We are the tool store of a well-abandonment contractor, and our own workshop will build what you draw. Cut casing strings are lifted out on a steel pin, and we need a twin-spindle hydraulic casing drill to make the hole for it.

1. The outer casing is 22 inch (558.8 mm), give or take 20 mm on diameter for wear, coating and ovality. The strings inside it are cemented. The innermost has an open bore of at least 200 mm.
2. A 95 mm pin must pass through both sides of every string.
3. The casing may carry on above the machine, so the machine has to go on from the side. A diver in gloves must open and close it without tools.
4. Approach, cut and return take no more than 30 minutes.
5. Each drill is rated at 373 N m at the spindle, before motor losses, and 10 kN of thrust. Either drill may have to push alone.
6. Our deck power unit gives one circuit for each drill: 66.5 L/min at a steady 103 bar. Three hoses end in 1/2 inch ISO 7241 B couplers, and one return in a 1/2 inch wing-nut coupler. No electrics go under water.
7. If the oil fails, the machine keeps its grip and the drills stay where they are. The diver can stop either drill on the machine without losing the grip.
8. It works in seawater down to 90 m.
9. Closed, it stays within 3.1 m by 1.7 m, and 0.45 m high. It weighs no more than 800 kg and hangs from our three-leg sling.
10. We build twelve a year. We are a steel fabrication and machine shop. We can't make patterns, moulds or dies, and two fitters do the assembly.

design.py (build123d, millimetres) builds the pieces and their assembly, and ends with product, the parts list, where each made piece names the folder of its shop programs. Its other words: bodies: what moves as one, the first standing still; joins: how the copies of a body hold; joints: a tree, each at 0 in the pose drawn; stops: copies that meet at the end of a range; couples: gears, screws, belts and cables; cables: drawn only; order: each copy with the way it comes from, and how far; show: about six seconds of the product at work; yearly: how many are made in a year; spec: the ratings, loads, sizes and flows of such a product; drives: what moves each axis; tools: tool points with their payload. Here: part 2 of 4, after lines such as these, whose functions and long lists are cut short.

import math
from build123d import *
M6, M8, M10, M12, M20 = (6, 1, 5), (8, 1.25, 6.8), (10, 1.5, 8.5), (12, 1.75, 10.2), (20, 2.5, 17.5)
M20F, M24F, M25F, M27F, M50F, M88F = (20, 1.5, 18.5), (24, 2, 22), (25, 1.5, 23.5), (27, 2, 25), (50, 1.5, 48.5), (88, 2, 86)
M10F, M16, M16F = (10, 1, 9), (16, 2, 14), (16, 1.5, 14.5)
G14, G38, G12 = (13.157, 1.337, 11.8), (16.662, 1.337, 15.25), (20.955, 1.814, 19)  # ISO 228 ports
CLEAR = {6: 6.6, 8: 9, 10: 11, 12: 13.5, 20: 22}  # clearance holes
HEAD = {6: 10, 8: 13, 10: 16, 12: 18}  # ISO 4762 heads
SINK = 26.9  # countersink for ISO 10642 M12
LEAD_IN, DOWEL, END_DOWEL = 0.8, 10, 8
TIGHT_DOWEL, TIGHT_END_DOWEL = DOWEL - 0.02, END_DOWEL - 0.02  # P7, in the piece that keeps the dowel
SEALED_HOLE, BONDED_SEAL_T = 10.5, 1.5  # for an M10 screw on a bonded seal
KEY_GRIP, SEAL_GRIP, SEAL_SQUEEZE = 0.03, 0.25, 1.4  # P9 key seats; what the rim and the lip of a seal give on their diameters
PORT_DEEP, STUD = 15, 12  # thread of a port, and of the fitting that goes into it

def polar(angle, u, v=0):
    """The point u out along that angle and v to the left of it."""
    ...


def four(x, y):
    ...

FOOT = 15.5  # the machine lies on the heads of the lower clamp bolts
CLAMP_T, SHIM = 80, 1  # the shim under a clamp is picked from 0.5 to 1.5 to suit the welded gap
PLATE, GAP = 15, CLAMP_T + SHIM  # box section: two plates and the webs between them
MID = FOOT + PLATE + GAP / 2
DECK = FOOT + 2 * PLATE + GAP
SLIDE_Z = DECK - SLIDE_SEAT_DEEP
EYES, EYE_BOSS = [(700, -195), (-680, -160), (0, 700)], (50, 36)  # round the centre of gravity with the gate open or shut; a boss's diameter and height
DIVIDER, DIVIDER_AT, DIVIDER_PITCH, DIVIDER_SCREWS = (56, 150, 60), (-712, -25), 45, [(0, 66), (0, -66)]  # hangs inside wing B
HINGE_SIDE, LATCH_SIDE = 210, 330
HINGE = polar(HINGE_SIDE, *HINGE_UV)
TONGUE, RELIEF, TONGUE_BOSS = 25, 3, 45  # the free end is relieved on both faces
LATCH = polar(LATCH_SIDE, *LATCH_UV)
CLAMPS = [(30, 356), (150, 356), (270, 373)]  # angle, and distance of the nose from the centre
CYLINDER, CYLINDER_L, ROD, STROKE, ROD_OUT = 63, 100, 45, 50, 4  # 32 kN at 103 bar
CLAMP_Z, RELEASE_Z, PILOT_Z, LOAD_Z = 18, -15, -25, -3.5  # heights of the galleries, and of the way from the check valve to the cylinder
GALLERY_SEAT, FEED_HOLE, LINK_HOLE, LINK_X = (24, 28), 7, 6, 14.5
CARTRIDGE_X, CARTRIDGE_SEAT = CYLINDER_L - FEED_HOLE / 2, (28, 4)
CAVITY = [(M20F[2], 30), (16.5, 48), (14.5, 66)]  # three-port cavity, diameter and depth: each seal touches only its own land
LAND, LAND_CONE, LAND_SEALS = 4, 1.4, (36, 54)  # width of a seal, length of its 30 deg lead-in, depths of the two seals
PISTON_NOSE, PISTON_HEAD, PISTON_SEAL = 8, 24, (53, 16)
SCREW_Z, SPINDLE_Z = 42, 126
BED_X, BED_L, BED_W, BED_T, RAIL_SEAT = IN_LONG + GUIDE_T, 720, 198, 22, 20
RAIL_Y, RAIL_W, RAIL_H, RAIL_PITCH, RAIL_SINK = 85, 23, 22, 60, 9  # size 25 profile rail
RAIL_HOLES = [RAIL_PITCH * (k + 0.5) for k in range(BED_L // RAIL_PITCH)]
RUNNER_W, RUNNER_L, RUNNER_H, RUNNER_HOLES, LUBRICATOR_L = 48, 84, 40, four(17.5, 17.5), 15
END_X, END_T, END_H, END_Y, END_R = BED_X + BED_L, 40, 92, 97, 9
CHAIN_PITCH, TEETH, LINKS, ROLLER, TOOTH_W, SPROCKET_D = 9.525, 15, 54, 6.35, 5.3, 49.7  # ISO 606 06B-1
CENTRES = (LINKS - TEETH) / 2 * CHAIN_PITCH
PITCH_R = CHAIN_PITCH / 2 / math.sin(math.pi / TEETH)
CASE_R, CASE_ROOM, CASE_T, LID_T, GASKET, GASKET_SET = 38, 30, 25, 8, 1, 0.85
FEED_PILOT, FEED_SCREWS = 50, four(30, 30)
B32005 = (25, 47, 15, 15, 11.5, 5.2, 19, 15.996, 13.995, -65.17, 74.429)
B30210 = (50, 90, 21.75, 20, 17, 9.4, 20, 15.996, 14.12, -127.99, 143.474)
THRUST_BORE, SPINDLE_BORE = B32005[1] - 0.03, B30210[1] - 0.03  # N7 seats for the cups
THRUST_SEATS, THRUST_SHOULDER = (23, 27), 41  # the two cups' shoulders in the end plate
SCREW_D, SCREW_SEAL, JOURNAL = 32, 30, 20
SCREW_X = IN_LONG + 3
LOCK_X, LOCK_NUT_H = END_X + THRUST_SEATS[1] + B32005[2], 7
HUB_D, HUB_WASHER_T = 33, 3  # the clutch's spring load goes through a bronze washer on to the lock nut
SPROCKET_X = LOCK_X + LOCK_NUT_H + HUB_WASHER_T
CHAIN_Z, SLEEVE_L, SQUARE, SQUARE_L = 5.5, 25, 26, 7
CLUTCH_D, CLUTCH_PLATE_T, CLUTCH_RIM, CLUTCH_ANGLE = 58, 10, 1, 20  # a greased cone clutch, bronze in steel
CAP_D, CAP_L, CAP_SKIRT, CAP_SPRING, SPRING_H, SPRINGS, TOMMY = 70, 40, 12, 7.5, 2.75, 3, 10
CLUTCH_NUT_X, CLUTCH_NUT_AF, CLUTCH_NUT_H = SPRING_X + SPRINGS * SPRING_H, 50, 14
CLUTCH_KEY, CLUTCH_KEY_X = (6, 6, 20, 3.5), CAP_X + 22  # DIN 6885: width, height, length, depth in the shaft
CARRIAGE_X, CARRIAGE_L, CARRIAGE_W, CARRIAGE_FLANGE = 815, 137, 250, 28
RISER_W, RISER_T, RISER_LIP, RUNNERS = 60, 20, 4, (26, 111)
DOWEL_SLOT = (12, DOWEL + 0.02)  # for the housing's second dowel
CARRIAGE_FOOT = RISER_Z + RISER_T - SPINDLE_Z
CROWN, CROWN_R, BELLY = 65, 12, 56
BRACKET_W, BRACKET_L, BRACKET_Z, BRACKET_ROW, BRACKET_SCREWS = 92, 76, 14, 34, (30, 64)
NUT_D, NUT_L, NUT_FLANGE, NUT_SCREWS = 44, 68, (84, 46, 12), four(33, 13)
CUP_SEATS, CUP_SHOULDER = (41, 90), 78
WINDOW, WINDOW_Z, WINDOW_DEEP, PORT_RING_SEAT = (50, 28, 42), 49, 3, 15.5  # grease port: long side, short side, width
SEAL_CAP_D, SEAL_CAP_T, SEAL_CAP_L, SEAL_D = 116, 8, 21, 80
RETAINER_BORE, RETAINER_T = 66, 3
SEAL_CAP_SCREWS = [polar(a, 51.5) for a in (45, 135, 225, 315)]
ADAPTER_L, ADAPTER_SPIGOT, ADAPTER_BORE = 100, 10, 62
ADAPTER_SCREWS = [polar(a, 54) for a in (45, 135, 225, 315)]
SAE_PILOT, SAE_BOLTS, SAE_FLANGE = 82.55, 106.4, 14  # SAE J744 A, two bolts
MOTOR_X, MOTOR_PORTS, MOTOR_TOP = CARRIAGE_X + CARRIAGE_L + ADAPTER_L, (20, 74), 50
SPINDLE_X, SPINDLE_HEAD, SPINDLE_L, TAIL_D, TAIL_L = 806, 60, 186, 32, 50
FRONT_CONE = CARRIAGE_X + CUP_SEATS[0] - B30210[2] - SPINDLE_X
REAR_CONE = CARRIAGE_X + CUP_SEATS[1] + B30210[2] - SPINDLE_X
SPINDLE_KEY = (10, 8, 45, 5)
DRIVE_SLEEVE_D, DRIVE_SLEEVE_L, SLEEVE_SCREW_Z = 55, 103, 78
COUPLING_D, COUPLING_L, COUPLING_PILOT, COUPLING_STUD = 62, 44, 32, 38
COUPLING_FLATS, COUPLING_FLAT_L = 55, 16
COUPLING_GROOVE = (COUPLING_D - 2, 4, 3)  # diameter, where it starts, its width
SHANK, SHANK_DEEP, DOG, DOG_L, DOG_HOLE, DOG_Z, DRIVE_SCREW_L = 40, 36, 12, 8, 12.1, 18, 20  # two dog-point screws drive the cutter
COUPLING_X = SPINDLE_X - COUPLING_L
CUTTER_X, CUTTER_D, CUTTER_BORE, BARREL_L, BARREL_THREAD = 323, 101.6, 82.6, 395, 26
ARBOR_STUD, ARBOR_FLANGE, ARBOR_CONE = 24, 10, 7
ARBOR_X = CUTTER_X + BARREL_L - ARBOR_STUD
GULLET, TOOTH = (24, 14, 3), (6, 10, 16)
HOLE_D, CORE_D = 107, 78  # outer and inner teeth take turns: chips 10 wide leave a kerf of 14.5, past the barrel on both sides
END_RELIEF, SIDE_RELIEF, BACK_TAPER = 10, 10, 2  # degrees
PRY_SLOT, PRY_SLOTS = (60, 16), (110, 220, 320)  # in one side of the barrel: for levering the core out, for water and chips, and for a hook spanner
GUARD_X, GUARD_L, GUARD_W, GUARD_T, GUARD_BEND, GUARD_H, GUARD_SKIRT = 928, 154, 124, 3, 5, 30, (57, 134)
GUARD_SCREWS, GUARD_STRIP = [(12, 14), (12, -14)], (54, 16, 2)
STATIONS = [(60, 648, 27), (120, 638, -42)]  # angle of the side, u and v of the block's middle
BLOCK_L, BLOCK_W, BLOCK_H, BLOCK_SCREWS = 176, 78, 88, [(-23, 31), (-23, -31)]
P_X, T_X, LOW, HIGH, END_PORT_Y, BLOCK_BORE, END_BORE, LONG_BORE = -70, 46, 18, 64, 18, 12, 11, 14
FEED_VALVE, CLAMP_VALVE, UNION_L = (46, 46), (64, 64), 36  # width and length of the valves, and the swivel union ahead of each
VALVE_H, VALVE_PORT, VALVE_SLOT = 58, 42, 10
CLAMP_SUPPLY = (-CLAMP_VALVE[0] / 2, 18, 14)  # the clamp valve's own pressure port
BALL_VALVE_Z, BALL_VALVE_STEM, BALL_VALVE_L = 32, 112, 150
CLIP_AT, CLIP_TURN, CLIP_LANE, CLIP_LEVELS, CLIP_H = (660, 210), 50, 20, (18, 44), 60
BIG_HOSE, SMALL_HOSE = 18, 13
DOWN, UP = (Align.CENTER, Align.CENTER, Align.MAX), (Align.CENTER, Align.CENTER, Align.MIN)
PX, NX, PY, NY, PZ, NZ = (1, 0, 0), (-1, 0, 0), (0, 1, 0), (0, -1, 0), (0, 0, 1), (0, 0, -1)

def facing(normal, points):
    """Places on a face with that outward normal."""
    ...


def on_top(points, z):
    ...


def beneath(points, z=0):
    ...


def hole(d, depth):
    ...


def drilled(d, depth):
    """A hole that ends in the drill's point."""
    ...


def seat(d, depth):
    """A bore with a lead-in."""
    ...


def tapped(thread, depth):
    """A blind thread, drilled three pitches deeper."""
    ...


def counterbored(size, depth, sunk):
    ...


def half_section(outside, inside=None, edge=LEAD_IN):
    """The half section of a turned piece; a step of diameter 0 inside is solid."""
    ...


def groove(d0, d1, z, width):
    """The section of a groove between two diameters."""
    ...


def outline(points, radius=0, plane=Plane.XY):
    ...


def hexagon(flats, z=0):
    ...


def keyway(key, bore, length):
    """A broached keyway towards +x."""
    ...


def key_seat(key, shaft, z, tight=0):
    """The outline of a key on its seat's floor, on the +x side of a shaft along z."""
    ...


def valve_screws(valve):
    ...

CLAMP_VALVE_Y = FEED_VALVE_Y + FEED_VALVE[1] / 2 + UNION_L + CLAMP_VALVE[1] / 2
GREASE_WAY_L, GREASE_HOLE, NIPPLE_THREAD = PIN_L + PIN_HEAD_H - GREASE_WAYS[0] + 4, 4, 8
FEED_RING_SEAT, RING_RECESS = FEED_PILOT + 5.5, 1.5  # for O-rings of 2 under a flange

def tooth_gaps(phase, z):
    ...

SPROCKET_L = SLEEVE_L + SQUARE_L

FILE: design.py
CLUTCH_SPROCKET = [(HUB_D + 1, CHAIN_Z - TOOTH_W / 2), (SPROCKET_D, CHAIN_Z + TOOTH_W / 2), (SCREW_SEAL, SPROCKET_L)], [(JOURNAL + 0.06, SPROCKET_L)]
SPROCKET_RING = (JOURNAL + 3.2, 12, 2.7)  # keeps the sea from creeping along the screw into the case


def make_clutch_sprocket():  # runs free on the screw and drives it through the clutch
    with BuildPart() as sprocket:
        revolve(half_section(*CLUTCH_SPROCKET), Axis.Z)
        revolve(groove(JOURNAL, *SPROCKET_RING), Axis.Z, mode=Mode.SUBTRACT)
        extrude(tooth_gaps(90 - 180 / TEETH, CHAIN_Z - TOOTH_W / 2), TOOTH_W, mode=Mode.SUBTRACT)
        with BuildSketch(Plane.XY.offset(SLEEVE_L)):
            Circle(SCREW_SEAL)
            Rectangle(SQUARE, SQUARE, mode=Mode.SUBTRACT)
        extrude(amount=SQUARE_L, mode=Mode.SUBTRACT)
    return sprocket.part


HUB_WASHER = [(HUB_D, HUB_WASHER_T)], [(M25F[0] + 0.2, HUB_WASHER_T)], 0.3


def make_hub_washer():
    with BuildPart() as washer:
        revolve(half_section(*HUB_WASHER), Axis.Z)
    return washer.part


CLUTCH_TAPER = 2 * math.tan(math.radians(CLUTCH_ANGLE))
CLUTCH_PLATE = [(CLUTCH_D, CLUTCH_RIM), (CLUTCH_D, CLUTCH_PLATE_T, CLUTCH_D - CLUTCH_TAPER * (CLUTCH_PLATE_T - CLUTCH_RIM))]


def make_clutch_plate():
    with BuildPart() as plate:
        revolve(half_section(CLUTCH_PLATE), Axis.Z)
        extrude(outline(four(SQUARE / 2 + 0.05, SQUARE / 2 + 0.05), 4.5), CLUTCH_PLATE_T, dir=PZ, mode=Mode.SUBTRACT)
    return plate.part


CLUTCH_CAP = [(CAP_D, CAP_L - 4), (CAP_D, CAP_L, CAP_D - 8)], [(CLUTCH_D, CAP_SKIRT, CLUTCH_D - CLUTCH_TAPER * CAP_SKIRT), (JOURNAL + 0.06, CAP_L - CAP_SPRING), (41, CAP_L)], 0.5
TOMMY_HOLES = [(0, way * CAP_D / 2, CAP_L / 2 + 3) for way in (1, -1)]


def make_clutch_cap():  # keyed to the screw; with the nut slackened, a bar in its holes winds the feed by hand
    with BuildPart() as cap:
        revolve(half_section(*CLUTCH_CAP), Axis.Z)
        keyway(CLUTCH_KEY, JOURNAL, CAP_L)
        for at in TOMMY_HOLES:
            with facing((0, at[1], 0), [at]):
                drilled(TOMMY, 14)
    return cap.part


CLUTCH_NUT = [(57, CLUTCH_NUT_H - 4), (57, CLUTCH_NUT_H, 46)]
CLUTCH_SCREW_Z = 6.5  # a set screw locks the nut


def make_clutch_nut():  # tightened on to the screw's shoulder, so that the springs always come back to the same load
    with BuildPart() as nut:
        revolve(half_section(CLUTCH_NUT), Axis.Z)
        extrude(hexagon(CLUTCH_NUT_AF), CLUTCH_NUT_H, mode=Mode.INTERSECT)
        with on_top([(0, 0)], CLUTCH_NUT_H):
            hole(M16F[0], CLUTCH_NUT_H)
        with facing(NY, [(0, -CLUTCH_NUT_AF / 2, CLUTCH_SCREW_Z)]):
            hole(M6[0], CLUTCH_NUT_AF / 2)
    return nut.part


# ---------------------------------------------------------------- carriages and spindles
RISER_SCREWS = [(x + a, b) for x in RUNNERS for a, b in RUNNER_HOLES]


def make_riser():  # its lip is pushed against the runners' reference edge
    with BuildPart() as riser:
        extrude(outline([(x + CARRIAGE_L / 2, y) for x, y in four(CARRIAGE_L / 2, RISER_W / 2)], 3, Plane.XY.offset(-RISER_LIP)), RISER_T + RISER_LIP, dir=PZ)
        with Locations((0, RUNNER_W / 2, 0)):
            Box(CARRIAGE_L, RISER_W, RISER_LIP, align=(Align.MIN, Align.MAX, Align.MAX), mode=Mode.SUBTRACT)
        with on_top(RISER_SCREWS, RISER_T):
            counterbored(6, RISER_T, 6.5)
        with on_top([(x, 0) for x in RUNNERS], RISER_T):
            hole(M12[0], RISER_T)
        with on_top([(CARRIAGE_L / 2, 0)], RISER_T):
            hole(TIGHT_DOWEL, RISER_T)
    return riser.part


def window(shrink=0):
    long, short, wide = WINDOW
    return [(wide / 2 - shrink, long / 2 - shrink), (-wide / 2 + shrink, short / 2 - shrink), (-wide / 2 + shrink, shrink - short / 2), (wide / 2 - shrink, shrink - long / 2)]


BRACKET_HOLES = [(x, z) for x in (BRACKET_ROW, -BRACKET_ROW) for z in BRACKET_SCREWS]
BRACKET_DOWELS = [(x, sum(BRACKET_SCREWS) / 2) for x in (BRACKET_ROW, -BRACKET_ROW)]
BRACKET_TOP, BRACKET_FOOT, BRACKET_SUNK = SPINDLE_Z - BELLY - SCREW_Z, BRACKET_Z - SCREW_Z, 13


def make_nut_bracket():  # hangs under the housing; two dowels take the thrust
    with BuildPart() as bracket:
        extrude(outline([(BRACKET_W / 2 * x, BRACKET_TOP if y > 0 else BRACKET_FOOT) for x, y in four(1, 1)]), BRACKET_L, dir=PZ)
        with beneath([(0, 0)]):
            seat(NUT_D, BRACKET_L)
        with beneath(NUT_SCREWS):
            tapped(M8, 16)
        with facing(NY, [(x, BRACKET_FOOT, z) for x, z in BRACKET_HOLES]):
            counterbored(10, BRACKET_TOP - BRACKET_FOOT, BRACKET_SUNK)
        with facing(PY, [(x, BRACKET_TOP, z) for x, z in BRACKET_DOWELS]):
            hole(TIGHT_DOWEL, 14)
    return bracket.part


def make_spindle_housing():
    top = CARRIAGE_FOOT + CARRIAGE_FLANGE
    half = [(BRACKET_W / 2, -BELLY), (BRACKET_W / 2, CARRIAGE_FOOT), (CARRIAGE_W / 2, CARRIAGE_FOOT), (CARRIAGE_W / 2, top), (CROWN, top), (CROWN, CROWN)]
    with BuildPart() as housing:
        extrude(outline(half + [(-x, y) for x, y in half[::-1]]), CARRIAGE_L, dir=PZ)
        fillet(housing.edges().filter_by(Axis.Z).group_by(Axis.Y)[-1], CROWN_R)
        with beneath([(0, 0)]):
            seat(SPINDLE_BORE, CUP_SEATS[0])
            hole(CUP_SHOULDER, CARRIAGE_L)
        with on_top([(0, 0)], CARRIAGE_L):
            seat(SPINDLE_BORE, CARRIAGE_L - CUP_SEATS[1])
        with facing(NY, [(x, -BELLY, z) for x, z in BRACKET_HOLES]):
            tapped(M10, 15)
        with facing(NY, [(x, -BELLY, z) for x, z in BRACKET_DOWELS]):
            hole(DOWEL, 14)
        with beneath(SEAL_CAP_SCREWS):
            tapped(M6, 11)
        with on_top(ADAPTER_SCREWS, CARRIAGE_L):
            tapped(M10, 24)
        with facing(PY, [(x, top, z) for x in (RAIL_Y, -RAIL_Y) for z in RUNNERS]):
            counterbored(12, CARRIAGE_FLANGE, 13)
        with facing(PY, [(RAIL_Y, top, CARRIAGE_L / 2)]):
            hole(DOWEL, CARRIAGE_FLANGE)
        with BuildSketch(Plane((-RAIL_Y, top, CARRIAGE_L / 2), x_dir=PX, z_dir=PY)):
            SlotOverall(*DOWEL_SLOT)
        extrude(amount=-CARRIAGE_FLANGE, mode=Mode.SUBTRACT)
        with facing(PY, [(y, CROWN, GUARD_X - CARRIAGE_X + x) for x, y in GUARD_SCREWS]):
            tapped(M6, 11)
        extrude(outline(window(), 4.5, Plane((0, CROWN, WINDOW_Z), x_dir=PX, z_dir=PY)), WINDOW_DEEP, dir=NY, mode=Mode.SUBTRACT)
        with facing(PY, [(0, CROWN - WINDOW_DEEP, WINDOW_Z)]):
            hole(PORT_RING_SEAT, RING_RECESS)
            hole(M10[0], 18.5)
            hole(M10[2], CROWN - 20)
    return housing.part


def make_grease_cover():
    with BuildPart() as cover:
        extrude(outline(window(0.6), 4.5), WINDOW_DEEP, dir=PZ)
        with on_top([(0, 0)], WINDOW_DEEP):
            hole(SEALED_HOLE, WINDOW_DEEP)
    return cover.part


SPINDLE_SEAL = (SPINDLE_HEAD, SEAL_D, 8)
SEAL_SHOULDER = 17.5  # the seals go in from the front, and the sea presses them on to this shoulder
SEAL_CAP = [(SEAL_CAP_D, SEAL_CAP_T), (SPINDLE_BORE - 0.07, SEAL_CAP_L)], [(SEAL_D, SEAL_SHOULDER), (SPINDLE_HEAD + 2, SEAL_CAP_L)]
SEAL_CAP_RING = (B30210[1] - 3.2, SEAL_CAP_T + 5, 2.7)


def make_seal_cap():
    with BuildPart() as cap:
        revolve(half_section(*SEAL_CAP), Axis.Z)
        revolve(groove(B30210[1], *SEAL_CAP_RING), Axis.Z, mode=Mode.SUBTRACT)
        with beneath(SEAL_CAP_SCREWS):
            hole(CLEAR[6], SEAL_CAP_T)
    return cap.part


def make_seal_retainer():  # keeps the seals in against the grease's pressure
    with BuildPart() as retainer:
        with BuildSketch():
            Circle(SEAL_CAP_D / 2)
            Circle(RETAINER_BORE / 2, mode=Mode.SUBTRACT)
            with Locations(*SEAL_CAP_SCREWS):
                Circle(CLEAR[6] / 2, mode=Mode.SUBTRACT)
        extrude(amount=RETAINER_T)
    return retainer.part


SPINDLE = [(SPINDLE_HEAD - 4, 2.5, SPINDLE_HEAD), (SPINDLE_HEAD, FRONT_CONE), (B30210[0] + 0.015, FRONT_CONE + 22), (B30210[0] - 2, REAR_CONE - 22), (B30210[0] + 0.01, REAR_CONE - 4),
           (B30210[0] - 2.4, REAR_CONE - 1), (M50F[0], SPINDLE_L - TAIL_L), (TAIL_D - 0.15, SPINDLE_L)]
SPINDLE_KEY_Z, PILOT_DEEP, NOSE_THREAD = SPINDLE_L - TAIL_L / 2, 7, COUPLING_STUD + 4


def make_spindle():
    with BuildPart() as spindle:
        revolve(half_section(SPINDLE), Axis.Z)
        with beneath([(0, 0)]):
            seat(COUPLING_PILOT, PILOT_DEEP)
            tapped(M27F, NOSE_THREAD)
        extrude(key_seat(SPINDLE_KEY, TAIL_D, SPINDLE_KEY_Z, KEY_GRIP), SPINDLE_KEY[1], mode=Mode.SUBTRACT)
    return spindle.part


COUPLING = [(COUPLING_D, COUPLING_L), (COUPLING_PILOT - 0.1, COUPLING_L + 6), (M27F[0] - 3, COUPLING_L + 10), (M27F[0], COUPLING_L + COUPLING_STUD)]


def make_coupling():
    with BuildPart() as coupling:
        revolve(half_section(COUPLING), Axis.Z)
        revolve(groove(COUPLING_D, *COUPLING_GROOVE), Axis.Z, mode=Mode.SUBTRACT)
        with beneath([(0, 0)]):
            seat(SHANK, SHANK_DEEP)
        with facing(PX, [(COUPLING_D / 2, 0, DOG_Z)]):
            hole(M16[0], COUPLING_D)
        with Locations(*[(0, way * (COUPLING_FLATS + 10) / 2, COUPLING_L) for way in (1, -1)]):
            Box(COUPLING_D, 10, COUPLING_FLAT_L, align=DOWN, mode=Mode.SUBTRACT)
    return coupling.part


DRIVE_SLEEVE = [(DRIVE_SLEEVE_D, DRIVE_SLEEVE_L)], [(TAIL_D + 0.02, DRIVE_SLEEVE_L)]


def make_drive_sleeve():  # joins motor shaft and spindle, with play on the spindle for their misalignment
    with BuildPart() as sleeve:
        revolve(half_section(*DRIVE_SLEEVE), Axis.Z)
        keyway(SPINDLE_KEY, TAIL_D, DRIVE_SLEEVE_L)
        with facing(PY, [(0, DRIVE_SLEEVE_D / 2, SLEEVE_SCREW_Z)]):
            hole(M8[0], DRIVE_SLEEVE_D / 2)
    return sleeve.part


ADAPTER_END = ADAPTER_SPIGOT + ADAPTER_L
ADAPTER = [(SPINDLE_BORE - 0.07, ADAPTER_SPIGOT), (2 * CROWN, ADAPTER_END)], [(ADAPTER_BORE, ADAPTER_END - 8), (SAE_PILOT + 0.03, ADAPTER_END)]
ADAPTER_RING, MOTOR_RING = (B30210[1] - 3.2, 3, 2.7), (SAE_PILOT + 3.2, ADAPTER_END - 4.9, 2.7)
SAE_HOLES = [(SAE_BOLTS / 2, 0), (-SAE_BOLTS / 2, 0)]


def make_motor_adapter():
    with BuildPart() as adapter:
        revolve(half_section(*ADAPTER), Axis.Z)
        revolve(groove(B30210[1], *ADAPTER_RING), Axis.Z, mode=Mode.SUBTRACT)
        revolve(groove(SAE_PILOT, *MOTOR_RING), Axis.Z, mode=Mode.SUBTRACT)
        with on_top(ADAPTER_SCREWS, ADAPTER_END):
            counterbored(10, ADAPTER_L, 20)
        with on_top(SAE_HOLES, ADAPTER_END):
            tapped(M12, 25)
    return adapter.part


GUARD_TONGUE = GUARD_W / 2 - GUARD_BEND - GUARD_T - 2


def guard_top():
    return outline([(x + GUARD_L / 2, y) for x, y in four(GUARD_L / 2, GUARD_TONGUE)], 12)


def make_motor_guard():
    with BuildPart() as guard:
        extrude(guard_top(), GUARD_T, dir=PZ)
        with BuildSketch(Plane.YZ.offset(GUARD_SKIRT[0])) as section:
            with Locations((0, GUARD_T - GUARD_H)):
                RectangleRounded(GUARD_W, 2 * GUARD_H, GUARD_BEND + GUARD_T)
                RectangleRounded(GUARD_W - 2 * GUARD_T, 2 * (GUARD_H - GUARD_T), GUARD_BEND, mode=Mode.SUBTRACT)
                Rectangle(GUARD_W, GUARD_H, align=(Align.CENTER, Align.MAX), mode=Mode.SUBTRACT)
        extrude(amount=GUARD_SKIRT[1] - GUARD_SKIRT[0])
        with on_top(GUARD_SCREWS, GUARD_T):
            hole(CLEAR[6], GUARD_T)
    return guard.part


def make_guard_strip():  # spreads the two screws' load on the guard
    with BuildPart() as strip:
        with BuildSketch():
            with Locations((GUARD_SCREWS[0][0], 0)):
                SlotOverall(*GUARD_STRIP[:2], rotation=90)
            with Locations(*GUARD_SCREWS):
                Circle(CLEAR[6] / 2, mode=Mode.SUBTRACT)
        extrude(amount=GUARD_STRIP[2])
    return strip.part


BARREL = [(CUTTER_D, BARREL_L)], [(CUTTER_BORE, BARREL_L - BARREL_THREAD - 5), (M88F[2], BARREL_L - BARREL_THREAD), (M88F[0], BARREL_L)], 0.5
TOOTH_TURNS, TOOTH_RADII = (0, 90, 180, 270), 2 * [(HOLE_D - TOOTH[1]) / 2, (CORE_D + TOOTH[1]) / 2]


def make_cutter_barrel():
    with BuildPart() as barrel:
        revolve(half_section(*BARREL), Axis.Z)
        for turn in TOOTH_TURNS:  # a gullet with the tooth's seat on its trailing side
            with BuildSketch(Plane.YZ.rotated((0, 0, turn))):
                with Locations((TOOTH[0] - GULLET[0] / 2, 0)):
                    RectangleRounded(GULLET[0], 2 * GULLET[1], GULLET[2])
            extrude(amount=CUTTER_D, mode=Mode.SUBTRACT)
        with BuildSketch(Plane.XZ):
            with Locations(*[(0, z) for z in PRY_SLOTS]):
                SlotOverall(*PRY_SLOT, rotation=90)
        extrude(amount=CUTTER_D, mode=Mode.SUBTRACT)
    return barrel.part


ARBOR_L = COUPLING_X + SHANK_DEEP - ARBOR_X
ARBOR = [(M88F[0], ARBOR_STUD - 4), (M88F[0] - 3, ARBOR_STUD), (CUTTER_D, ARBOR_STUD + ARBOR_FLANGE), (CUTTER_D, ARBOR_STUD + ARBOR_FLANGE + ARBOR_CONE, CUTTER_D - 2 * ARBOR_CONE), (SHANK - 0.05, ARBOR_L)]
KNOCK_OUT_D, KNOCK_OUTS = 12, [(0, 31), (0, -31)]


def make_cutter_arbor():
    with BuildPart() as arbor:
        revolve(half_section(ARBOR), Axis.Z)
        with beneath(KNOCK_OUTS):  # let water in behind the core, and take a pin spanner
            hole(KNOCK_OUT_D, ARBOR_STUD + ARBOR_FLANGE + ARBOR_CONE)
        with facing(PX, [(SHANK / 2, 0, COUPLING_X + DOG_Z - ARBOR_X)]):
            hole(DOG_HOLE, SHANK)
    return arbor.part


# ---------------------------------------------------------------- valve stations
BLOCK_GALLERIES = [(P_X, LOW), (T_X, LOW), (T_X, HIGH)]  # inner, outer and upper


def ported_block(shut=None):
    """What both stations' blocks share. The side port "shut" (x, side) isn't drilled through to the middle."""
    with BuildPart() as block:
        Box(BLOCK_L, BLOCK_W, BLOCK_H, align=UP)
        for way in (1, -1):
            for x, z in BLOCK_GALLERIES:
                with facing((0, way, 0), [(x, way * BLOCK_W / 2, z)]):
                    tapped(G12, PORT_DEEP)
                    if (x, way) != shut:
                        hole(BLOCK_BORE, BLOCK_W / 2)
        with facing(PX, [(BLOCK_L / 2, y, LOW) for y in (END_PORT_Y, -END_PORT_Y)]):
            tapped(G12, PORT_DEEP)
            hole(END_BORE, BLOCK_L / 2 - T_X)
        with on_top([(P_X, 0)], BLOCK_H):
            tapped(G12, PORT_DEEP)
            hole(BLOCK_BORE, BLOCK_H - LOW + BLOCK_BORE / 2 + 1)
        with on_top(BLOCK_SCREWS, BLOCK_H):
            hole(CLEAR[8], BLOCK_H)
    return block.part


def make_valve_block():  # station B: the inner gallery is pressure, the outer one return, and the upper one leads on from the flow control
    with BuildPart() as block:
        add(ported_block())
        with facing(NX, [(-BLOCK_L / 2, 0, LOW)]):  # pressure for the clamps
            tapped(G14, PORT_DEEP)
    return block.part


def make_crossover_block():  # station A: long bores take the pressure to the upper gallery, and the motor's return from the inner port to the outer gallery
    with BuildPart() as block:
        add(ported_block(shut=(P_X, -1)))
        with facing(PX, [(BLOCK_L / 2, 0, HIGH)]):
            tapped(G38, PORT_DEEP)
            drilled(LONG_BORE, BLOCK_L / 2 - P_X)
        with facing(PX, [(BLOCK_L / 2, -END_PORT_Y, LOW)]):
            drilled(END_BORE, BLOCK_L / 2 - P_X)
    return block.part


# ---------------------------------------------------------------- bought parts
def make_cap_screw(d, length):  # ISO 4762
    with BuildPart() as screw:
        Cylinder(HEAD[d] / 2, d, align=UP)
        Cylinder(d / 2, length, align=DOWN)
        chamfer(screw.edges().group_by(Axis.Z)[0] + screw.edges().group_by(Axis.Z)[-1], 0.6)
        extrude(hexagon({6: 5, 8: 6, 10: 8, 12: 10}[d], d), -0.55 * d, mode=Mode.SUBTRACT)
    return screw.part


def make_sunk_screw(length):  # ISO 10642 M12
    with BuildPart() as screw:
        Cylinder(6, length, align=DOWN)
        chamfer(screw.edges().group_by(Axis.Z)[0], 1.2)
        Cone(6, SINK / 2, SINK / 2 - 6, align=DOWN)
        extrude(hexagon(8), -5, mode=Mode.SUBTRACT)
    return screw.part


def make_button_screw(length):  # ISO 7380 M6
    with BuildPart() as screw:
        revolve(half_section([(10.5, 0.6), (10.5, 2, 8.4), (8.4, 3.3, 4.8)], edge=0), Axis.Z)
        Cylinder(3, length, align=DOWN)
        chamfer(screw.edges().group_by(Axis.Z)[0], 0.6)
        extrude(hexagon(4, 3.3), -2, mode=Mode.SUBTRACT)
    return screw.part


def make_hex_bolt(d, length):  # ISO 4017
    flats, high = {10: (16, 6.4), 12: (18, 7.5), 20: (30, 12.5)}[d]
    with BuildPart() as bolt:
        revolve(half_section([(1.16 * flats, 0.88 * high), (1.16 * flats, high, 0.95 * flats)], edge=0), Axis.Z)
        extrude(hexagon(flats), high, mode=Mode.INTERSECT)
        Cylinder(d / 2, length, align=DOWN)
        chamfer(bolt.edges().group_by(Axis.Z)[0], 0.6)
    return bolt.part


def make_filler_valve():  # closes the grease port, and lets grease out as it warms
    with BuildPart() as valve:
        add(make_hex_bolt(10, 20))
        Cylinder(4, 8, align=UP)
        with beneath([(0, 0)], -20):
            hole(3, 22)
    return valve.part


def make_ring(bore, outside, length, edge=0):  # washers and plain bushes
    with BuildPart() as ring:
        revolve(half_section([(outside, length)], [(bore, length)], edge), Axis.Z)
    return ring.part


def make_dowel(d, length):  # ISO 2338
    with BuildPart() as dowel:
        revolve(half_section([(d, length)], edge=d / 10), Axis.Z)
    return dowel.part


def make_drive_screw():  # ISO 4028 M16, with its dog point towards -z
    with BuildPart() as screw:
        Cylinder(M16[0] / 2, DRIVE_SCREW_L - DOG_L, align=DOWN)
        Cylinder(DOG / 2, DRIVE_SCREW_L, align=DOWN)
        chamfer(screw.edges().group_by(Axis.Z)[0] + screw.edges().group_by(Axis.Z)[-1], 0.8)
        extrude(hexagon(8), -6.4, mode=Mode.SUBTRACT)
    return screw.part


def make_key(key, shaft):  # DIN 6885 A, lying as in a shaft along z
    with BuildPart() as bar:
        extrude(key_seat(key, shaft, 0), key[1])
    return bar.part

def make_lock_nut(thread, outside, high):  # DIN 981 KM
    with BuildPart() as nut:
        revolve(half_section([(outside - 7, 2, outside), (outside, high)], [(thread[0], high)], 0.4), Axis.Z)
        with PolarLocations(outside / 2, 4):
            Box(4.5, 5.5, high, align=UP, mode=Mode.SUBTRACT)
    return nut.part


SMALL_KEY_B = 6  # width
SMALL_KEY_H = 6  # height
SMALL_KEY_L = 20  # length over the round ends
SMALL_KEY_CHAMFER = 0.3  # chamfer of the long edges


def make_small_key_key():
    with BuildPart() as key:
        with BuildSketch():
            SlotOverall(SMALL_KEY_L, SMALL_KEY_B)
        extrude(amount=SMALL_KEY_H)
        chamfer(key.faces().sort_by(Axis.Z)[0].edges() + key.faces().sort_by(Axis.Z)[-1].edges(), SMALL_KEY_CHAMFER)
    return key.part


def make_disc_spring():  # as fitted; FREE height 3.15. Three in series press with 3.7 kN, and at a friction of 0.1 the clutch slips at 35 N m
    with BuildPart() as spring:
        revolve(outline([(20, 0), (20, 2.25), (10.2, SPRING_H), (10.2, SPRING_H - 2.25)], plane=Plane.XZ), Axis.Z)
    return spring.part


def make_set_screw(d, length):  # ISO 4026
    with BuildPart() as screw:
        Cylinder(d / 2, length, align=DOWN)
        chamfer(screw.edges().group_by(Axis.Z)[0], 0.6)
        extrude(hexagon(d / 2), -0.39 * length, mode=Mode.SUBTRACT)
    return screw.part


def make_o_ring(bore, cord):
    with BuildPart() as ring:
        Torus((bore + cord) / 2, cord / 2)
    return ring.part


def make_lip_seal(bore, outside, width):  # the lips open towards +z
    r, h = (bore - SEAL_SQUEEZE) / 2, (outside + SEAL_GRIP - bore + SEAL_SQUEEZE) / 2
    section = [(0.93, 0), (1, 0.1), (1, 1), (0.75, 1), (0.7, 0.35), (0.35, 0.35), (0.35, 0.95), (0.2, 0.95), (0, 0.72), (0.15, 0.3), (0.15, 0)]
    with BuildPart() as seal:
        revolve(outline([(r + a * h, b * width) for a, b in section], plane=Plane.XZ), Axis.Z)
    return seal.part


def make_piston_seal():  # double-acting, between two guide rings
    d, wide = PISTON_SEAL
    with BuildPart() as seal:
        revolve(half_section([(CYLINDER - 0.05, 4), (CYLINDER - 2, 5.5), (CYLINDER + SEAL_SQUEEZE, wide - 5.5), (CYLINDER - 2, wide - 4), (CYLINDER - 0.05, wide)], [(d, wide)], 0.4), Axis.Z)
    return seal.part


def make_bearing_cup(size):  # its back lies on z = 0
    _, outside, _, _, wide, _, _, angle, _, apex, _ = size
    slope = math.tan(math.radians(angle))
    with BuildPart() as cup:
        Cylinder(outside / 2, wide, align=UP)
        chamfer(cup.edges().group_by(Axis.Z)[0], outside / 90)
        Cone(0.04 - apex * slope, 0.04 + (wide - apex) * slope, wide, align=UP, mode=Mode.SUBTRACT)
    return cup.part


def make_bearing_cone(size):
    bore, _, width, wide, _, roller, count, angle, lean, apex, reach = size
    half = math.radians(angle - lean)
    long, low, high = 0.68 * wide, width - 0.87 * wide, width - 0.19 * wide
    r0, r1 = ((z - apex) * math.tan(math.radians(lean) - half) + 0.15 for z in (low, high))
    with BuildPart() as cone:
        revolve(outline([(bore / 2, width - wide), (r0 + 0.12 * roller, width - wide), (r0 + 0.12 * roller, low), (r0, low), (r1, high),
                         (r1 + 0.35 * roller, high), (r1 + 0.35 * roller, width), (bore / 2 + bore / 50, width), (bore / 2, width - bore / 50)], plane=Plane.XZ), Axis.Z)
        with Locations(*[Rot(0, 0, 360 * k / count) * Pos(0, 0, apex) * Rot(0, lean, 0) * Pos(0, 0, reach) for k in range(count)]):
            Cone((reach - long / 2) * math.tan(half), (reach + long / 2) * math.tan(half), long)
    return cone.part


def rail_section(play):
    w, n, h = RAIL_W / 2 + play, 8.3 + play, RAIL_H
    half = [(w, -play), (w, 0.45 * h), (n, 0.58 * h), (n, 0.68 * h), (w, 0.8 * h), (w, 0.95 * h + play), (w - 0.05 * h, h + play)]
    return outline(half + [(-y, z) for y, z in half[::-1]], plane=Plane.YZ)


def make_rail():
    with BuildPart() as rail:
        extrude(rail_section(0), BED_L, dir=PX)
        with on_top([(x, 0) for x in RAIL_HOLES], RAIL_H):
            hole(7, RAIL_H)
            hole(11, RAIL_SINK)
    return rail.part


LUBRICATOR_X = -(RUNNER_L + LUBRICATOR_L) / 2


def make_runner(leading=False):  # the leading one has a wiper and grease block
    with BuildPart() as runner:
        with Locations((0, 0, 5.5)):
            Box(58, RUNNER_W, RUNNER_H - 5.5, align=UP)
            Box(RUNNER_L, RUNNER_W - 1.5, RUNNER_H - 7.5, align=UP)
        if leading:
            with Locations((LUBRICATOR_X, 0, 5.5)):
                Box(LUBRICATOR_L, RUNNER_W, RUNNER_H - 6.5, align=UP)
            with on_top([(LUBRICATOR_X, 0)], RUNNER_H - 1):
                hole(M10F[0], NIPPLE_THREAD)
        extrude(rail_section(0.15), RUNNER_L, both=True, mode=Mode.SUBTRACT)
        with on_top(RUNNER_HOLES, RUNNER_H):
            hole(M6[0], 8)
    return runner.part


NIPPLE_D = 10  # thread, major diameter
NIPPLE_DEEP = 5.5  # length of the thread
NIPPLE_AF = 11  # hexagon, across flats
NIPPLE_BODY = 3  # height of the hexagon
NIPPLE_ANGLE = 0  # the head's lean from the thread's axis
NIPPLE_Z = 3  # height at which the head's axis leaves the thread's
NIPPLE_OUT = 0  # along the head's axis to its foot
NIPPLE_HEAD = 6.5  # diameter of the head's bead, which the coupler grips


def make_nipple_nipple():
    lean = math.radians(NIPPLE_ANGLE)
    along = (math.sin(lean), 0, math.cos(lean))
    with BuildPart() as nipple:
        Cylinder(NIPPLE_D / 2, NIPPLE_DEEP, align=(Align.CENTER, Align.CENTER, Align.MAX))
        chamfer(nipple.edges().group_by(Axis.Z)[0], 0.6)
        with BuildSketch():
            RegularPolygon(NIPPLE_AF / 2, 6, major_radius=False, rotation=30)  # a flat faces +x
        extrude(amount=NIPPLE_BODY)
        with BuildSketch(Plane(origin=(0, 0, NIPPLE_Z), x_dir=(along[2], 0, -along[0]), z_dir=(0, -1, 0))):  # half the head
            f = NIPPLE_OUT
            Polygon((0, 0), (3, 0), (3, f), (2.45, f + 1.4), (2.45, f + 2.8), (NIPPLE_HEAD / 2, f + 3.8), (NIPPLE_HEAD / 2, f + 4.9), (1.6, f + 7.5), (0, f + 7.5), align=None)
        revolve(axis=Axis((0, 0, NIPPLE_Z), along))
        with Locations(Plane(origin=(0, 0, NIPPLE_Z), x_dir=(along[2], 0, -along[0]), z_dir=along).offset(NIPPLE_OUT + 7.5)):
            Cylinder(1, 1, mode=Mode.SUBTRACT)
            with Locations((0, 0, -0.9)):
                Sphere(0.9)  # the ball that closes it
        with Locations((0, 0, -NIPPLE_DEEP)):
            Cylinder(1.25, NIPPLE_DEEP + NIPPLE_Z, align=(Align.CENTER, Align.CENTER, Align.MIN), mode=Mode.SUBTRACT)
    return nipple.part


BALL_PLUNGER_D = 12  # thread, M
BALL_PLUNGER_L = 26  # body length, without the nose
BALL_PLUNGER_NOSE = 8  # ball diameter
BALL_PLUNGER_S = 2.5  # stroke; the nose stands out as far
BALL_PLUNGER_HEX = 6  # hexagon socket across flats
BALL_PLUNGER_DEEP = 4.8  # depth of the socket


def make_ball_plunger_body():
    r = BALL_PLUNGER_NOSE / 2
    lip = 0.12 * r
    mouth = math.sqrt(r * r - max(0, r - BALL_PLUNGER_S - lip) ** 2) + 0.02
    with BuildPart() as body:
        with Locations((0, 0, -BALL_PLUNGER_L / 2)):
            Cylinder(BALL_PLUNGER_D / 2, BALL_PLUNGER_L)
        chamfer(body.edges().filter_by(GeomType.CIRCLE), 0.08 * BALL_PLUNGER_D)
        with Locations((0, 0, -lip / 2)):
            Cylinder(mouth, lip, mode=Mode.SUBTRACT)  # rolled in, keeps the ball
        with Locations((0, 0, -lip - 0.3 * BALL_PLUNGER_L)):
            Cylinder(r + 0.05, 0.6 * BALL_PLUNGER_L, mode=Mode.SUBTRACT)  # room for the spring
        with BuildSketch(Plane.XY.offset(-BALL_PLUNGER_L)):
            RegularPolygon(BALL_PLUNGER_HEX / 2, 6, major_radius=False)
        extrude(amount=BALL_PLUNGER_DEEP, mode=Mode.SUBTRACT)
    return body.part


def make_ball_plunger_ball():
    with BuildPart() as ball:
        with Locations((0, 0, BALL_PLUNGER_S - BALL_PLUNGER_NOSE / 2)):
            Sphere(BALL_PLUNGER_NOSE / 2)
    return ball.part


BONDED_SEAL_ID = 10.7  # inside of the rubber lip
BONDED_SEAL_OD = 16  # outside
BONDED_SEAL_WEB = 12.61  # inside of the steel ring
BONDED_SEAL_LIP = 0.22  # the lip stands out by this on each side, free


def make_bonded_seal_ring():
    with BuildPart() as ring:
        with BuildSketch():
            Circle(BONDED_SEAL_OD / 2)
            Circle(BONDED_SEAL_WEB / 2, mode=Mode.SUBTRACT)
        extrude(amount=BONDED_SEAL_T)
    return ring.part


def make_bonded_seal_lip():
    r, w = BONDED_SEAL_ID / 2, BONDED_SEAL_WEB / 2 - 0.01
    with BuildPart() as lip:
        with BuildSketch(Plane.XZ):  # highest near the bore, sloping to the steel
            Polygon((r, 0.3 * BONDED_SEAL_T), (r + 0.25 * (w - r), -BONDED_SEAL_LIP), (r + 0.5 * (w - r), -BONDED_SEAL_LIP), (w, 0), (w, BONDED_SEAL_T), (r + 0.5 * (w - r), BONDED_SEAL_T + BONDED_SEAL_LIP), (r + 0.25 * (w - r), BONDED_SEAL_T + BONDED_SEAL_LIP), (r, 0.7 * BONDED_SEAL_T), align=None)
        revolve(axis=Axis.Z)
    return lip.part


def make_eye_bolt():  # DIN 580 M20
    with BuildPart() as bolt:
        Cylinder(10, 30, align=DOWN)
        revolve(half_section([(40, 6), (39, 14, 9)], edge=0), Axis.Z)
        with Locations(Location((0, 0, 35), (90, 0, 0))):
            Torus(28, 8)
    return bolt.part


def make_ball_knob():  # DIN 319 C50
    with BuildPart() as knob:
        with Locations((0, 0, 21)):
            Sphere(25)
        split(bisect_by=Plane.XY)
        with beneath([(0, 0)]):
            hole(M12[0], 22)
    return knob.part


def make_plug(thread, collar, high, socket):
    with BuildPart() as plug:
        revolve(half_section([(collar, high - 0.8), (collar, high, collar - 1.6)], edge=0), Axis.Z)
        Cylinder(thread[0] / 2, STUD, align=DOWN)
        extrude(hexagon(socket, high), -7, mode=Mode.SUBTRACT)
    return plug.part


CAVITY_FLOOR = CLAMP_T / 2 - CARTRIDGE_SEAT[1]


def make_cavity_plug():
    return make_plug(M20F, 26, CARTRIDGE_SEAT[1], 10)


def make_check_valve():
    inlet, load = CLAMP_Z - CAVITY_FLOOR, LOAD_Z - CAVITY_FLOOR
    with BuildPart() as valve:
        add(make_cavity_plug())
        Cylinder(5.5, LAND_SEALS[1] - CARTRIDGE_SEAT[1], align=DOWN)
        for (d, _), depth in zip(CAVITY[1:], LAND_SEALS):
            with Locations((0, 0, CARTRIDGE_SEAT[1] - depth)):
                Cylinder(d / 2 - 0.02, LAND)
        with facing(PX, [(6, 0, inlet), (6, 0, load)]):
            hole(LINK_HOLE, 12)
        with on_top([(0, 0)], inlet):
            hole(LINK_HOLE + 1, inlet - load)
    return valve.part


DIVIDER_PORTS = [((-DIVIDER[0] / 2, 0, -DIVIDER[2] / 2), NX)] + [((DIVIDER[0] / 2, k * DIVIDER_PITCH, -DIVIDER[2] / 2), PX) for k in (1, 0, -1)]  # the inlet, and one outlet a clamp


def make_flow_divider():  # three gear sections on one shaft
    with BuildPart() as divider:
        Box(*DIVIDER, align=DOWN)
        chamfer(divider.edges().filter_by(Axis.Y), 5)
        for at, way in DIVIDER_PORTS:
            with facing(way, [at]):
                hole(G14[0], PORT_DEEP)
        with on_top(DIVIDER_SCREWS, 0):
            hole(CLEAR[8], DIVIDER[2])
    return divider.part


LEAD_SCREW = [(d, x - SCREW_X) for d, x in [(JOURNAL - 0.04, BED_X + 6), (SCREW_D, END_X - 5), (SCREW_SEAL, END_X + THRUST_SEATS[0] - B32005[2]), (B32005[0] + 0.012, LOCK_X - 1), (M25F[0], SPROCKET_X - 1),
                                            (JOURNAL, CLUTCH_NUT_X), (M16F[0], CLUTCH_NUT_X + CLUTCH_NUT_H + 1), (10, CLUTCH_NUT_X + CLUTCH_NUT_H + 8)]]


def make_lead_screw():  # Tr 32 x 5, rolled, with machined ends
    with BuildPart() as screw:
        revolve(half_section(LEAD_SCREW, edge=0.5), Axis.Z)
        extrude(key_seat(CLUTCH_KEY, JOURNAL, CLUTCH_KEY_X - SCREW_X, KEY_GRIP), CLUTCH_KEY[1], mode=Mode.SUBTRACT)
    return screw.part


def make_feed_nut():
    wide, high, thick = NUT_FLANGE
    with BuildPart() as nut:
        revolve(half_section([(NUT_D - 0.05, NUT_L)]), Axis.Z)
        extrude(outline(four(wide / 2, high / 2), 6), thick, dir=NZ)
        with beneath([(0, 0)], -thick):
            hole(SCREW_D + 0.1, NUT_L + thick)
        with beneath(NUT_SCREWS, -thick):
            hole(CLEAR[8], thick)
    return nut.part


FEED_MOTOR_L, FEED_MOTOR_SEAM, FEED_PORTS = 272, 18, [(0, 13), (0, -13)]
FEED_SPROCKET_Z = SPROCKET_X + CHAIN_Z - END_X  # the middle of its teeth, from the motor's flange


def make_feed_motor():  # orbital motor of 32 cm3 on a 16:1 planetary reducer
    with BuildPart() as motor:
        with Locations((0, 0, -FEED_MOTOR_L)):
            add(revolve(half_section([(55, 128), (58, 165), (72, 253), (66, FEED_MOTOR_L - 9)], edge=2), Axis.Z, mode=Mode.PRIVATE))
        revolve(groove(55, 53, FEED_MOTOR_SEAM - FEED_MOTOR_L, 1.5), Axis.Z, mode=Mode.SUBTRACT)
        with Locations((0, 0, -10)), PolarLocations(math.hypot(*FEED_SCREWS[0]), 4, 45):  # flutes along the reducer, for the key
            Cylinder(8, 100, align=DOWN, mode=Mode.SUBTRACT)
        extrude(outline(four(CASE_R, CASE_R), 6), 10, dir=NZ)
        Cylinder(FEED_PILOT / 2 - 0.02, 5, align=UP)
        with on_top([(0, 0)], 5):
            hole(25.1, 25)
        with on_top(FEED_SCREWS, 0):
            hole(CLEAR[6], 10)
        with beneath(FEED_PORTS, -FEED_MOTOR_L):
            hole(G14[0], PORT_DEEP)
    return motor.part


def make_feed_shaft():
    with BuildPart() as shaft:
        Cylinder(12.5, 19.9, align=DOWN)
        revolve(half_section([(25, FEED_SPROCKET_Z + TOOTH_W / 2 - WHEEL_L), (JOURNAL, FEED_SPROCKET_Z + TOOTH_W / 2)], edge=0.4), Axis.Z)
        extrude(key_seat(CLUTCH_KEY, JOURNAL, FEED_SPROCKET_Z - 10), CLUTCH_KEY[1])
    return shaft.part


WHEEL_PITCH, WHEEL_ROLLER, WHEEL_N, WHEEL_T, WHEEL_PCD, WHEEL_OD, WHEEL_BORE = CHAIN_PITCH, ROLLER, TEETH, TOOTH_W, 2 * PITCH_R, SPROCKET_D, JOURNAL
WHEEL_HUB = 34  # hub diameter
WHEEL_L = 25  # overall length, teeth and hub
WHEEL_KEY = 6  # keyway width; 0 for a pilot bore
WHEEL_KEY_TOP = 12.8  # keyway's floor from the bore's axis
WHEEL_SCREW = 6  # set screw thread; 0 for a pilot bore


def make_wheel_sprocket():
    seat, flank = 0.505 * WHEEL_ROLLER, 0.12 * WHEEL_ROLLER * (WHEEL_N + 2)  # radii of a roller's seat and of the tooth's flank
    t = math.radians(70 - 45 / WHEEL_N)  # half the angle that the seat spans
    side = 0.13 * WHEEL_PITCH  # the teeth narrow to the tips by this on each face
    root = WHEEL_OD / 2 - 0.5 * WHEEL_PITCH
    p = WHEEL_PCD / 2
    end = (p - seat * math.cos(t), seat * math.sin(t))  # where seat and flank meet
    mid, (fx, fy) = p - seat, (p - (seat + flank) * math.cos(t), (seat + flank) * math.sin(t))  # seat's floor; flank's centre
    far = math.hypot(fx, fy)
    r = min(WHEEL_OD / 2 + 0.3, far + 0.98 * flank)
    turn = math.atan2(fy, fx) - math.acos((far ** 2 + r ** 2 - flank ** 2) / (2 * far * r))
    tip = (r * math.cos(turn), r * math.sin(turn))  # where the flank leaves the tips' circle
    a = (math.atan2(end[1] - fy, end[0] - fx) + math.atan2(tip[1] - fy, tip[0] - fx)) / 2
    on = (fx + flank * math.cos(a), fy + flank * math.sin(a))
    with BuildPart() as sprocket:
        with BuildSketch(Plane.XZ):
            with BuildLine():  # half the section
                Polyline((0, -WHEEL_T / 2), (root, -WHEEL_T / 2), (WHEEL_OD / 2, side - WHEEL_T / 2), (WHEEL_OD / 2, WHEEL_T / 2 - side), (root, WHEEL_T / 2), (WHEEL_HUB / 2, WHEEL_T / 2), (WHEEL_HUB / 2, WHEEL_L - WHEEL_T / 2), (0, WHEEL_L - WHEEL_T / 2), close=True)
            make_face()
        revolve(axis=Axis.Z)
        with BuildSketch(mode=Mode.PRIVATE) as gap:
            with BuildLine():  # between two teeth
                ThreePointArc(end, (mid, 0), (end[0], -end[1]))
                ThreePointArc((end[0], -end[1]), (on[0], -on[1]), (tip[0], -tip[1]))
                Polyline((tip[0], -tip[1]), (r + 1, -tip[1]), (r + 1, tip[1]), tip)
                ThreePointArc(tip, on, end)
            make_face()
        with BuildSketch(Plane.XY.offset(-WHEEL_T / 2)):
            with PolarLocations(0, WHEEL_N):
                add(gap.sketch)
        extrude(amount=WHEEL_T, mode=Mode.SUBTRACT)
        Cylinder(WHEEL_BORE / 2, 3 * WHEEL_L, mode=Mode.SUBTRACT)
        if WHEEL_KEY:
            with Locations((WHEEL_KEY_TOP / 2, 0, 0)):
                Box(WHEEL_KEY_TOP, WHEEL_KEY, 3 * WHEEL_L, mode=Mode.SUBTRACT)
            with Locations(Location((WHEEL_HUB / 4, 0, WHEEL_L / 2), (0, 90, 0)), Location((0, WHEEL_HUB / 4, WHEEL_L / 2), (90, 0, 0))):
                Cylinder(WHEEL_SCREW / 2, WHEEL_HUB / 2 + 1, mode=Mode.SUBTRACT)  # set screws, one on the key
    return sprocket.part


def make_chain():
    run, pins = CENTRES / CHAIN_PITCH, []
    for k in range(LINKS // 2):
        x, y = (k * CHAIN_PITCH - CENTRES, PITCH_R) if k < run else polar(90 - (k - run) * 360 / TEETH, PITCH_R)
        pins += [(x, y), (-CENTRES - x, -y)]
    with BuildPart() as chain:
        with BuildSketch(Plane.XY.offset(2.9), Plane.XY.offset(-5.4)):
            with Locations((-CENTRES / 2, 0)):
                SlotCenterToCenter(CENTRES, 2 * PITCH_R + 8.2)
                SlotCenterToCenter(CENTRES, 2 * PITCH_R - 8.2, mode=Mode.SUBTRACT)
        extrude(amount=2.5)
        with Locations(*pins):
            Cylinder(ROLLER / 2, 6)
    return chain.part


MOTOR_SEAMS = (107, 140)


def make_spindle_motor():  # orbital motor of 230 cm3
    with BuildPart() as motor:
        with BuildSketch() as flange:
            Circle(47)
            with Locations(*SAE_HOLES):
                Circle(12)
            Polygon(*[(way * x, side * y) for way, side in four(1, 1) for x, y in [(SAE_BOLTS / 2 + 7.9, 9), (30.9, 35.3)][::way * side]], align=None)
        extrude(amount=SAE_FLANGE)
        extrude(outline(four(44, 44), 16, Plane.XY.offset(SAE_FLANGE)), 86, dir=PZ)
        with Locations((0, MOTOR_TOP - 10, MOTOR_PORTS[1])):
            Box(76, 20, 44)
        with Locations((0, 0, 100)):
            Cylinder(39, 56, align=UP)
        for z in MOTOR_SEAMS:  # between wear plate, gear set and end cap
            revolve(groove(78, 76, z, 1.5), Axis.Z, mode=Mode.SUBTRACT)
        with Locations((0, 38, 121)):  # the pad for the rating plate
            Box(36, 6, 18)
        with Locations((0, 0, 156)):
            with PolarLocations(28, 7):
                Cylinder(6, 5, align=UP)
        Cylinder(SAE_PILOT / 2, 6.3, align=DOWN)
        with beneath([(0, 0)], -6.3):
            hole(TAIL_D + 0.1, 30)
        with beneath(SAE_HOLES):
            hole(CLEAR[12], SAE_FLANGE)
        with facing(PY, [(way * MOTOR_PORTS[0], MOTOR_TOP, MOTOR_PORTS[1]) for way in (1, -1)]):
            hole(G12[0], PORT_DEEP)
    return motor.part


def make_spindle_motor_shaft():
    with BuildPart() as shaft:
        with Locations((0, 0, 23.6)):
            Cylinder(TAIL_D / 2, 81, align=DOWN)
        chamfer(shaft.edges().group_by(Axis.Z)[0], 1)
        extrude(key_seat(SPINDLE_KEY, TAIL_D, -32), SPINDLE_KEY[1])
    return shaft.part


def make_carbide_tooth():  # cutting face on y = 0, edge at z = 0; the end and both flanks fall away behind the edges
    thick, wide, long = TOOTH
    end, side, back = (math.tan(math.radians(angle)) for angle in (END_RELIEF, SIDE_RELIEF, BACK_TAPER))
    with BuildPart() as tooth:
        loft([outline([(half, 0), (half - thick * side, thick), (thick * side - half, thick), (-half, 0)], plane=Plane.XY.offset(z)) for z in (0, long) for half in [wide / 2 - z * back]], ruled=True)
        extrude(outline([(0, 0), (thick, thick * end), (thick, long - GULLET[2]), (thick - GULLET[2], long), (0, long)], plane=Plane.YZ), wide, both=True, mode=Mode.INTERSECT)
    return tooth.part


BIG, SMALL = (27, 25, 11), (19, 17, 6)  # hose fittings: hexagon, ferrule, bore
BIG_END, SMALL_END, REDUCER_END = 85, 44, 50
MOTOR_ELBOWS, LONG_ELBOW, SHORT_ELBOW, RETURN_ELBOW = [(42, 80), (76, 80)], (50, 75), (22, 55), (25, 45)  # rise and reach
TEE_BRANCH, RETURN_TEE, FLOW_VALVE_L = (20, 45), (CLAMP_VALVE_Y + CLAMP_VALVE[1] / 2 + RETURN_ELBOW[0] - BLOCK_W / 2, 32), (195, 112)


def stud(thread, flats):
    """A fitting's thread and the hexagon that it is tightened by."""
    Cylinder(thread[0] / 2, STUD, align=DOWN)
    extrude(hexagon(flats), 8)


def make_hose_end(thread, flats, size, length):  # adapter, swivel nut and crimped ferrule
    with BuildPart() as end:
        stud(thread, flats)
        revolve(half_section([(size[1] - 5, 0.5 * length), (size[1], length)]), Axis.Z)
        extrude(hexagon(size[0], 10), 0.5 * length - 12)
        with on_top([(0, 0)], length):
            hole(size[2], length + STUD)
    return end.part


def make_valve_union():  # two studs and a swivel nut on a cone, so that the valve can be set upright
    with BuildPart() as union:
        with Locations(Location(), Location((0, 0, UNION_L), (180, 0, 0))):
            Cylinder(G12[0] / 2, STUD, align=DOWN)
        Cylinder(10, UNION_L, align=UP)
        for z, high in [(0, 8), (11, UNION_L - 22), (UNION_L - 8, 8)]:
            extrude(hexagon(BIG[0], z), high)
        with on_top([(0, 0)], UNION_L + STUD):
            hole(BIG[2], UNION_L + 2 * STUD)
    return union.part


def make_hose_elbow(thread, flats, size, rise, reach):  # bent tube, with the hose towards +x
    ferrule, bend = 1.8 * size[1], 0.72 * size[1]
    with BuildPart() as elbow:
        stud(thread, flats)
        with BuildLine(Plane.XZ) as way:
            FilletPolyline((0, -STUD), (0, rise), (reach, rise), radius=bend)
        with BuildSketch(Plane.XY.offset(-STUD)):
            Circle(size[2] / 2 + 2.5)
        sweep(path=way.wire())
        with facing(PX, [(reach, 0, rise)]):
            Cylinder(size[1] / 2, ferrule, align=DOWN)
        with BuildSketch(Plane.XY.offset(-STUD)):
            Circle(size[2] / 2)
        sweep(path=way.wire(), mode=Mode.SUBTRACT)
    return elbow.part


def make_hose_tee(thread, size, length, branch):  # with a small branch towards +x
    with BuildPart() as tee:
        stud(thread, size[0])
        revolve(half_section([(size[1] - 3, branch[0] + 8), (size[1], length)]), Axis.Z)
        with facing(PX, [(branch[1], 0, branch[0])]):
            Cylinder(5, branch[1], align=DOWN)
            Cylinder(SMALL[1] / 2, branch[1] - size[1] / 2 - 3, align=DOWN)
            hole(SMALL[2], branch[1])
        with on_top([(0, 0)], length):
            hole(size[2], length + STUD)
    return tee.part


def make_line_valve(length, body, knob=0):  # a flow control has a knob towards +x and a hose tail; a relief valve has a cap
    with BuildPart() as valve:
        stud(G12, BIG[0])
        revolve(half_section([(20, length - 45), (BIG[1], length)]), Axis.Z)
        extrude(hexagon(BIG[0], 14), 16)
        with Locations((0, 0, 32)):
            Box(30, 30, body, align=UP)
        if knob:
            with facing(PX, [(58, 0, knob)]):
                Cylinder(6, 46, align=DOWN)
                Cylinder(12, 16, align=DOWN)
        with beneath([(0, 0)], -STUD):
            hole(BIG[2], length + STUD - 10 * (not knob))
    return valve.part


STEM, STEM_COLLAR = 12, (16, 3)


def stem(length):
    """A valve's stem, with the collar that keeps it in against the pressure."""
    Cylinder(STEM / 2, length, align=DOWN)
    with Locations((0, 0, -length)):
        Cylinder(STEM_COLLAR[0] / 2, STEM_COLLAR[1], align=UP)


def stem_seat(depth):
    hole(STEM + 0.1, depth)
    with Locations((0, 0, STEM_COLLAR[1] + 0.1 - depth)):
        hole(STEM_COLLAR[0] + 0.2, STEM_COLLAR[1] + 0.1)


def rotary_ports(valve):
    """Thread, place and outward way of each port: A and B on the sides, and one at each end. The clamp valve's two end ports are one open return way."""
    wide, long = valve
    return ([(G12, (0, way * long / 2, LOW), (0, way, 0)) for way in (1, -1)] + [(G14, (way * wide / 2, 0, VALVE_PORT), (way, 0, 0)) for way in (1, -1)]
            + [(G14, CLAMP_SUPPLY, NX)] * (valve == CLAMP_VALVE))


def make_rotary_valve(valve):  # four ways, three positions
    with BuildPart() as body:
        Box(*valve, VALVE_H, align=UP)
        chamfer(body.edges().filter_by(Axis.Z), 2)
        for size, at, way in rotary_ports(valve):
            with facing(way, [at]):
                hole(size[0], PORT_DEEP)
        if valve == CLAMP_VALVE:
            with facing(PY, [(0, valve[1] / 2, LOW)]):
                hole(BIG[2], valve[1])
        with BuildSketch():
            with Locations(*valve_screws(valve)):
                SlotOverall(VALVE_SLOT, CLEAR[6], rotation=90)
        extrude(amount=VALVE_H, mode=Mode.SUBTRACT)
        with on_top([(0, 0)], VALVE_H):
            stem_seat(20)
    return body.part


def make_valve_knob(handle=0):
    with BuildPart() as knob:
        stem(20)
        revolve(half_section([(STEM, 7), (24 if handle else 30, 20)], edge=1.5), Axis.Z)
        if handle:
            with Locations((0, handle / 2, 15)):
                Box(14, handle, 8)
    return knob.part


def make_ball_valve():  # on a swivel elbow, with the port for a coupler towards +x
    with BuildPart() as valve:
        stud(G12, BIG[0])
        Cylinder(11, BALL_VALVE_Z, align=UP)
        with Locations((0, 0, BALL_VALVE_Z)):
            Box(28, 28, 28)
        with facing(PX, [(BALL_VALVE_L, 0, BALL_VALVE_Z)]):
            Cylinder(11, BALL_VALVE_L, align=DOWN)
        for x, length in [(24, 18), (48, 12), (BALL_VALVE_STEM - 38, 76)]:
            with BuildSketch(Plane.YZ.offset(x)):
                with Locations((0, BALL_VALVE_Z)):
                    RegularPolygon(15, 6, major_radius=False)
            extrude(amount=length)
        with Locations((BALL_VALVE_STEM, 0, BALL_VALVE_Z)):
            Box(46, 38, 38)
        with on_top([(BALL_VALVE_STEM, 0)], BALL_VALVE_Z + 19):
            stem_seat(8)
        with Locations(*[(BALL_VALVE_STEM + x, y, BALL_VALVE_Z + 19) for x, y in [(16, 14), (-14, -16)]]):  # the lever's stops
            Cylinder(2, 10, align=UP)
        with facing(PX, [(BALL_VALVE_L, 0, BALL_VALVE_Z)]):
            hole(G12[0], PORT_DEEP)
            hole(BIG[2], BALL_VALVE_L)
        with beneath([(0, 0)], -STUD):
            hole(BIG[2], STUD + BALL_VALVE_Z)
    return valve.part


def make_valve_lever():
    with BuildPart() as lever:
        stem(12)
        with BuildSketch():
            with Locations((50, 0)):
                SlotCenterToCenter(100, 24)
        extrude(amount=6)
    return lever.part


def coupler_head():
    """The sleeve and socket of an ISO 7241 B quick coupler, 1/2 inch."""
    return half_section([(24, 14), (30, 50), (27, 54), (37, 72), (35, 76), (37, 90)], [(BIG[2], 60), (24, 90)])


def make_coupler(neck, bend=0, wings=0):
    with BuildPart() as coupler:
        stud(G12, BIG[0])
        Cylinder(11, neck, align=UP)
        head = Location((0, 0, neck), (0, bend, 0))
        if bend:
            with Locations(head):
                Sphere(13.5)
        revolve(head * coupler_head(), Axis(head.position, head.z_axis.direction))
        if wings:
            with Locations(*[(way * (wings + 17) / 2, 0, neck + 64) for way in (1, -1)]):
                Box(wings - 17, 12, 18)
        with beneath([(0, 0)], -STUD):
            hole(BIG[2], STUD + neck)
        with Locations(head):
            Cylinder(BIG[2] / 2, 20, align=UP, mode=Mode.SUBTRACT)
    return coupler.part


def make_hose_clip():
    with BuildPart() as clip:
        Box(78, 22, CLIP_H, align=UP)
        chamfer(clip.edges().filter_by(Axis.Y).group_by(Axis.Z)[-1], 3)
        with facing(PY, [(x, 11, z) for x in (CLIP_LANE, -CLIP_LANE) for z in CLIP_LEVELS]):
            hole(BIG_HOSE + 4, 22)
        with on_top([(0, 0)], CLIP_H):
            hole(CLEAR[8], CLIP_H)
    return clip.part


# ---------------------------------------------------------------- places
HERE, FLIP, ACROSS = Location(), Rot(180, 0, 0), Plane.YZ.location
SLIDES = [Rot(0, 0, turn) * Pos(0, 0, SLIDE_Z) for turn in (0, 180)]
SEATS = [Rot(0, 0, angle) * Pos(nose, 0, MID + SHIM / 2) for angle, nose in CLAMPS]
BLOCKS = [Rot(0, 0, angle) * Pos(u, v, DECK) for angle, u, v in STATIONS]
AT_HINGE, AT_LATCH = Pos(*HINGE) * Rot(0, 0, HINGE_SIDE), Pos(*LATCH) * Rot(0, 0, LATCH_SIDE)
TONGUE_LEVELS = (FOOT + PLATE, DECK - PLATE - TONGUE)
EYE_SEATS = [Pos(x, y, DECK) * Rot(0, 0, math.degrees(math.atan2(y, x))) for x, y in EYES]  # each eye lies in line with its sling leg
MIRRORED = Pos(0, 0, MID) * Rot(0, 180, 0) * Pos(0, 0, -MID)  # a web turned over serves the other side
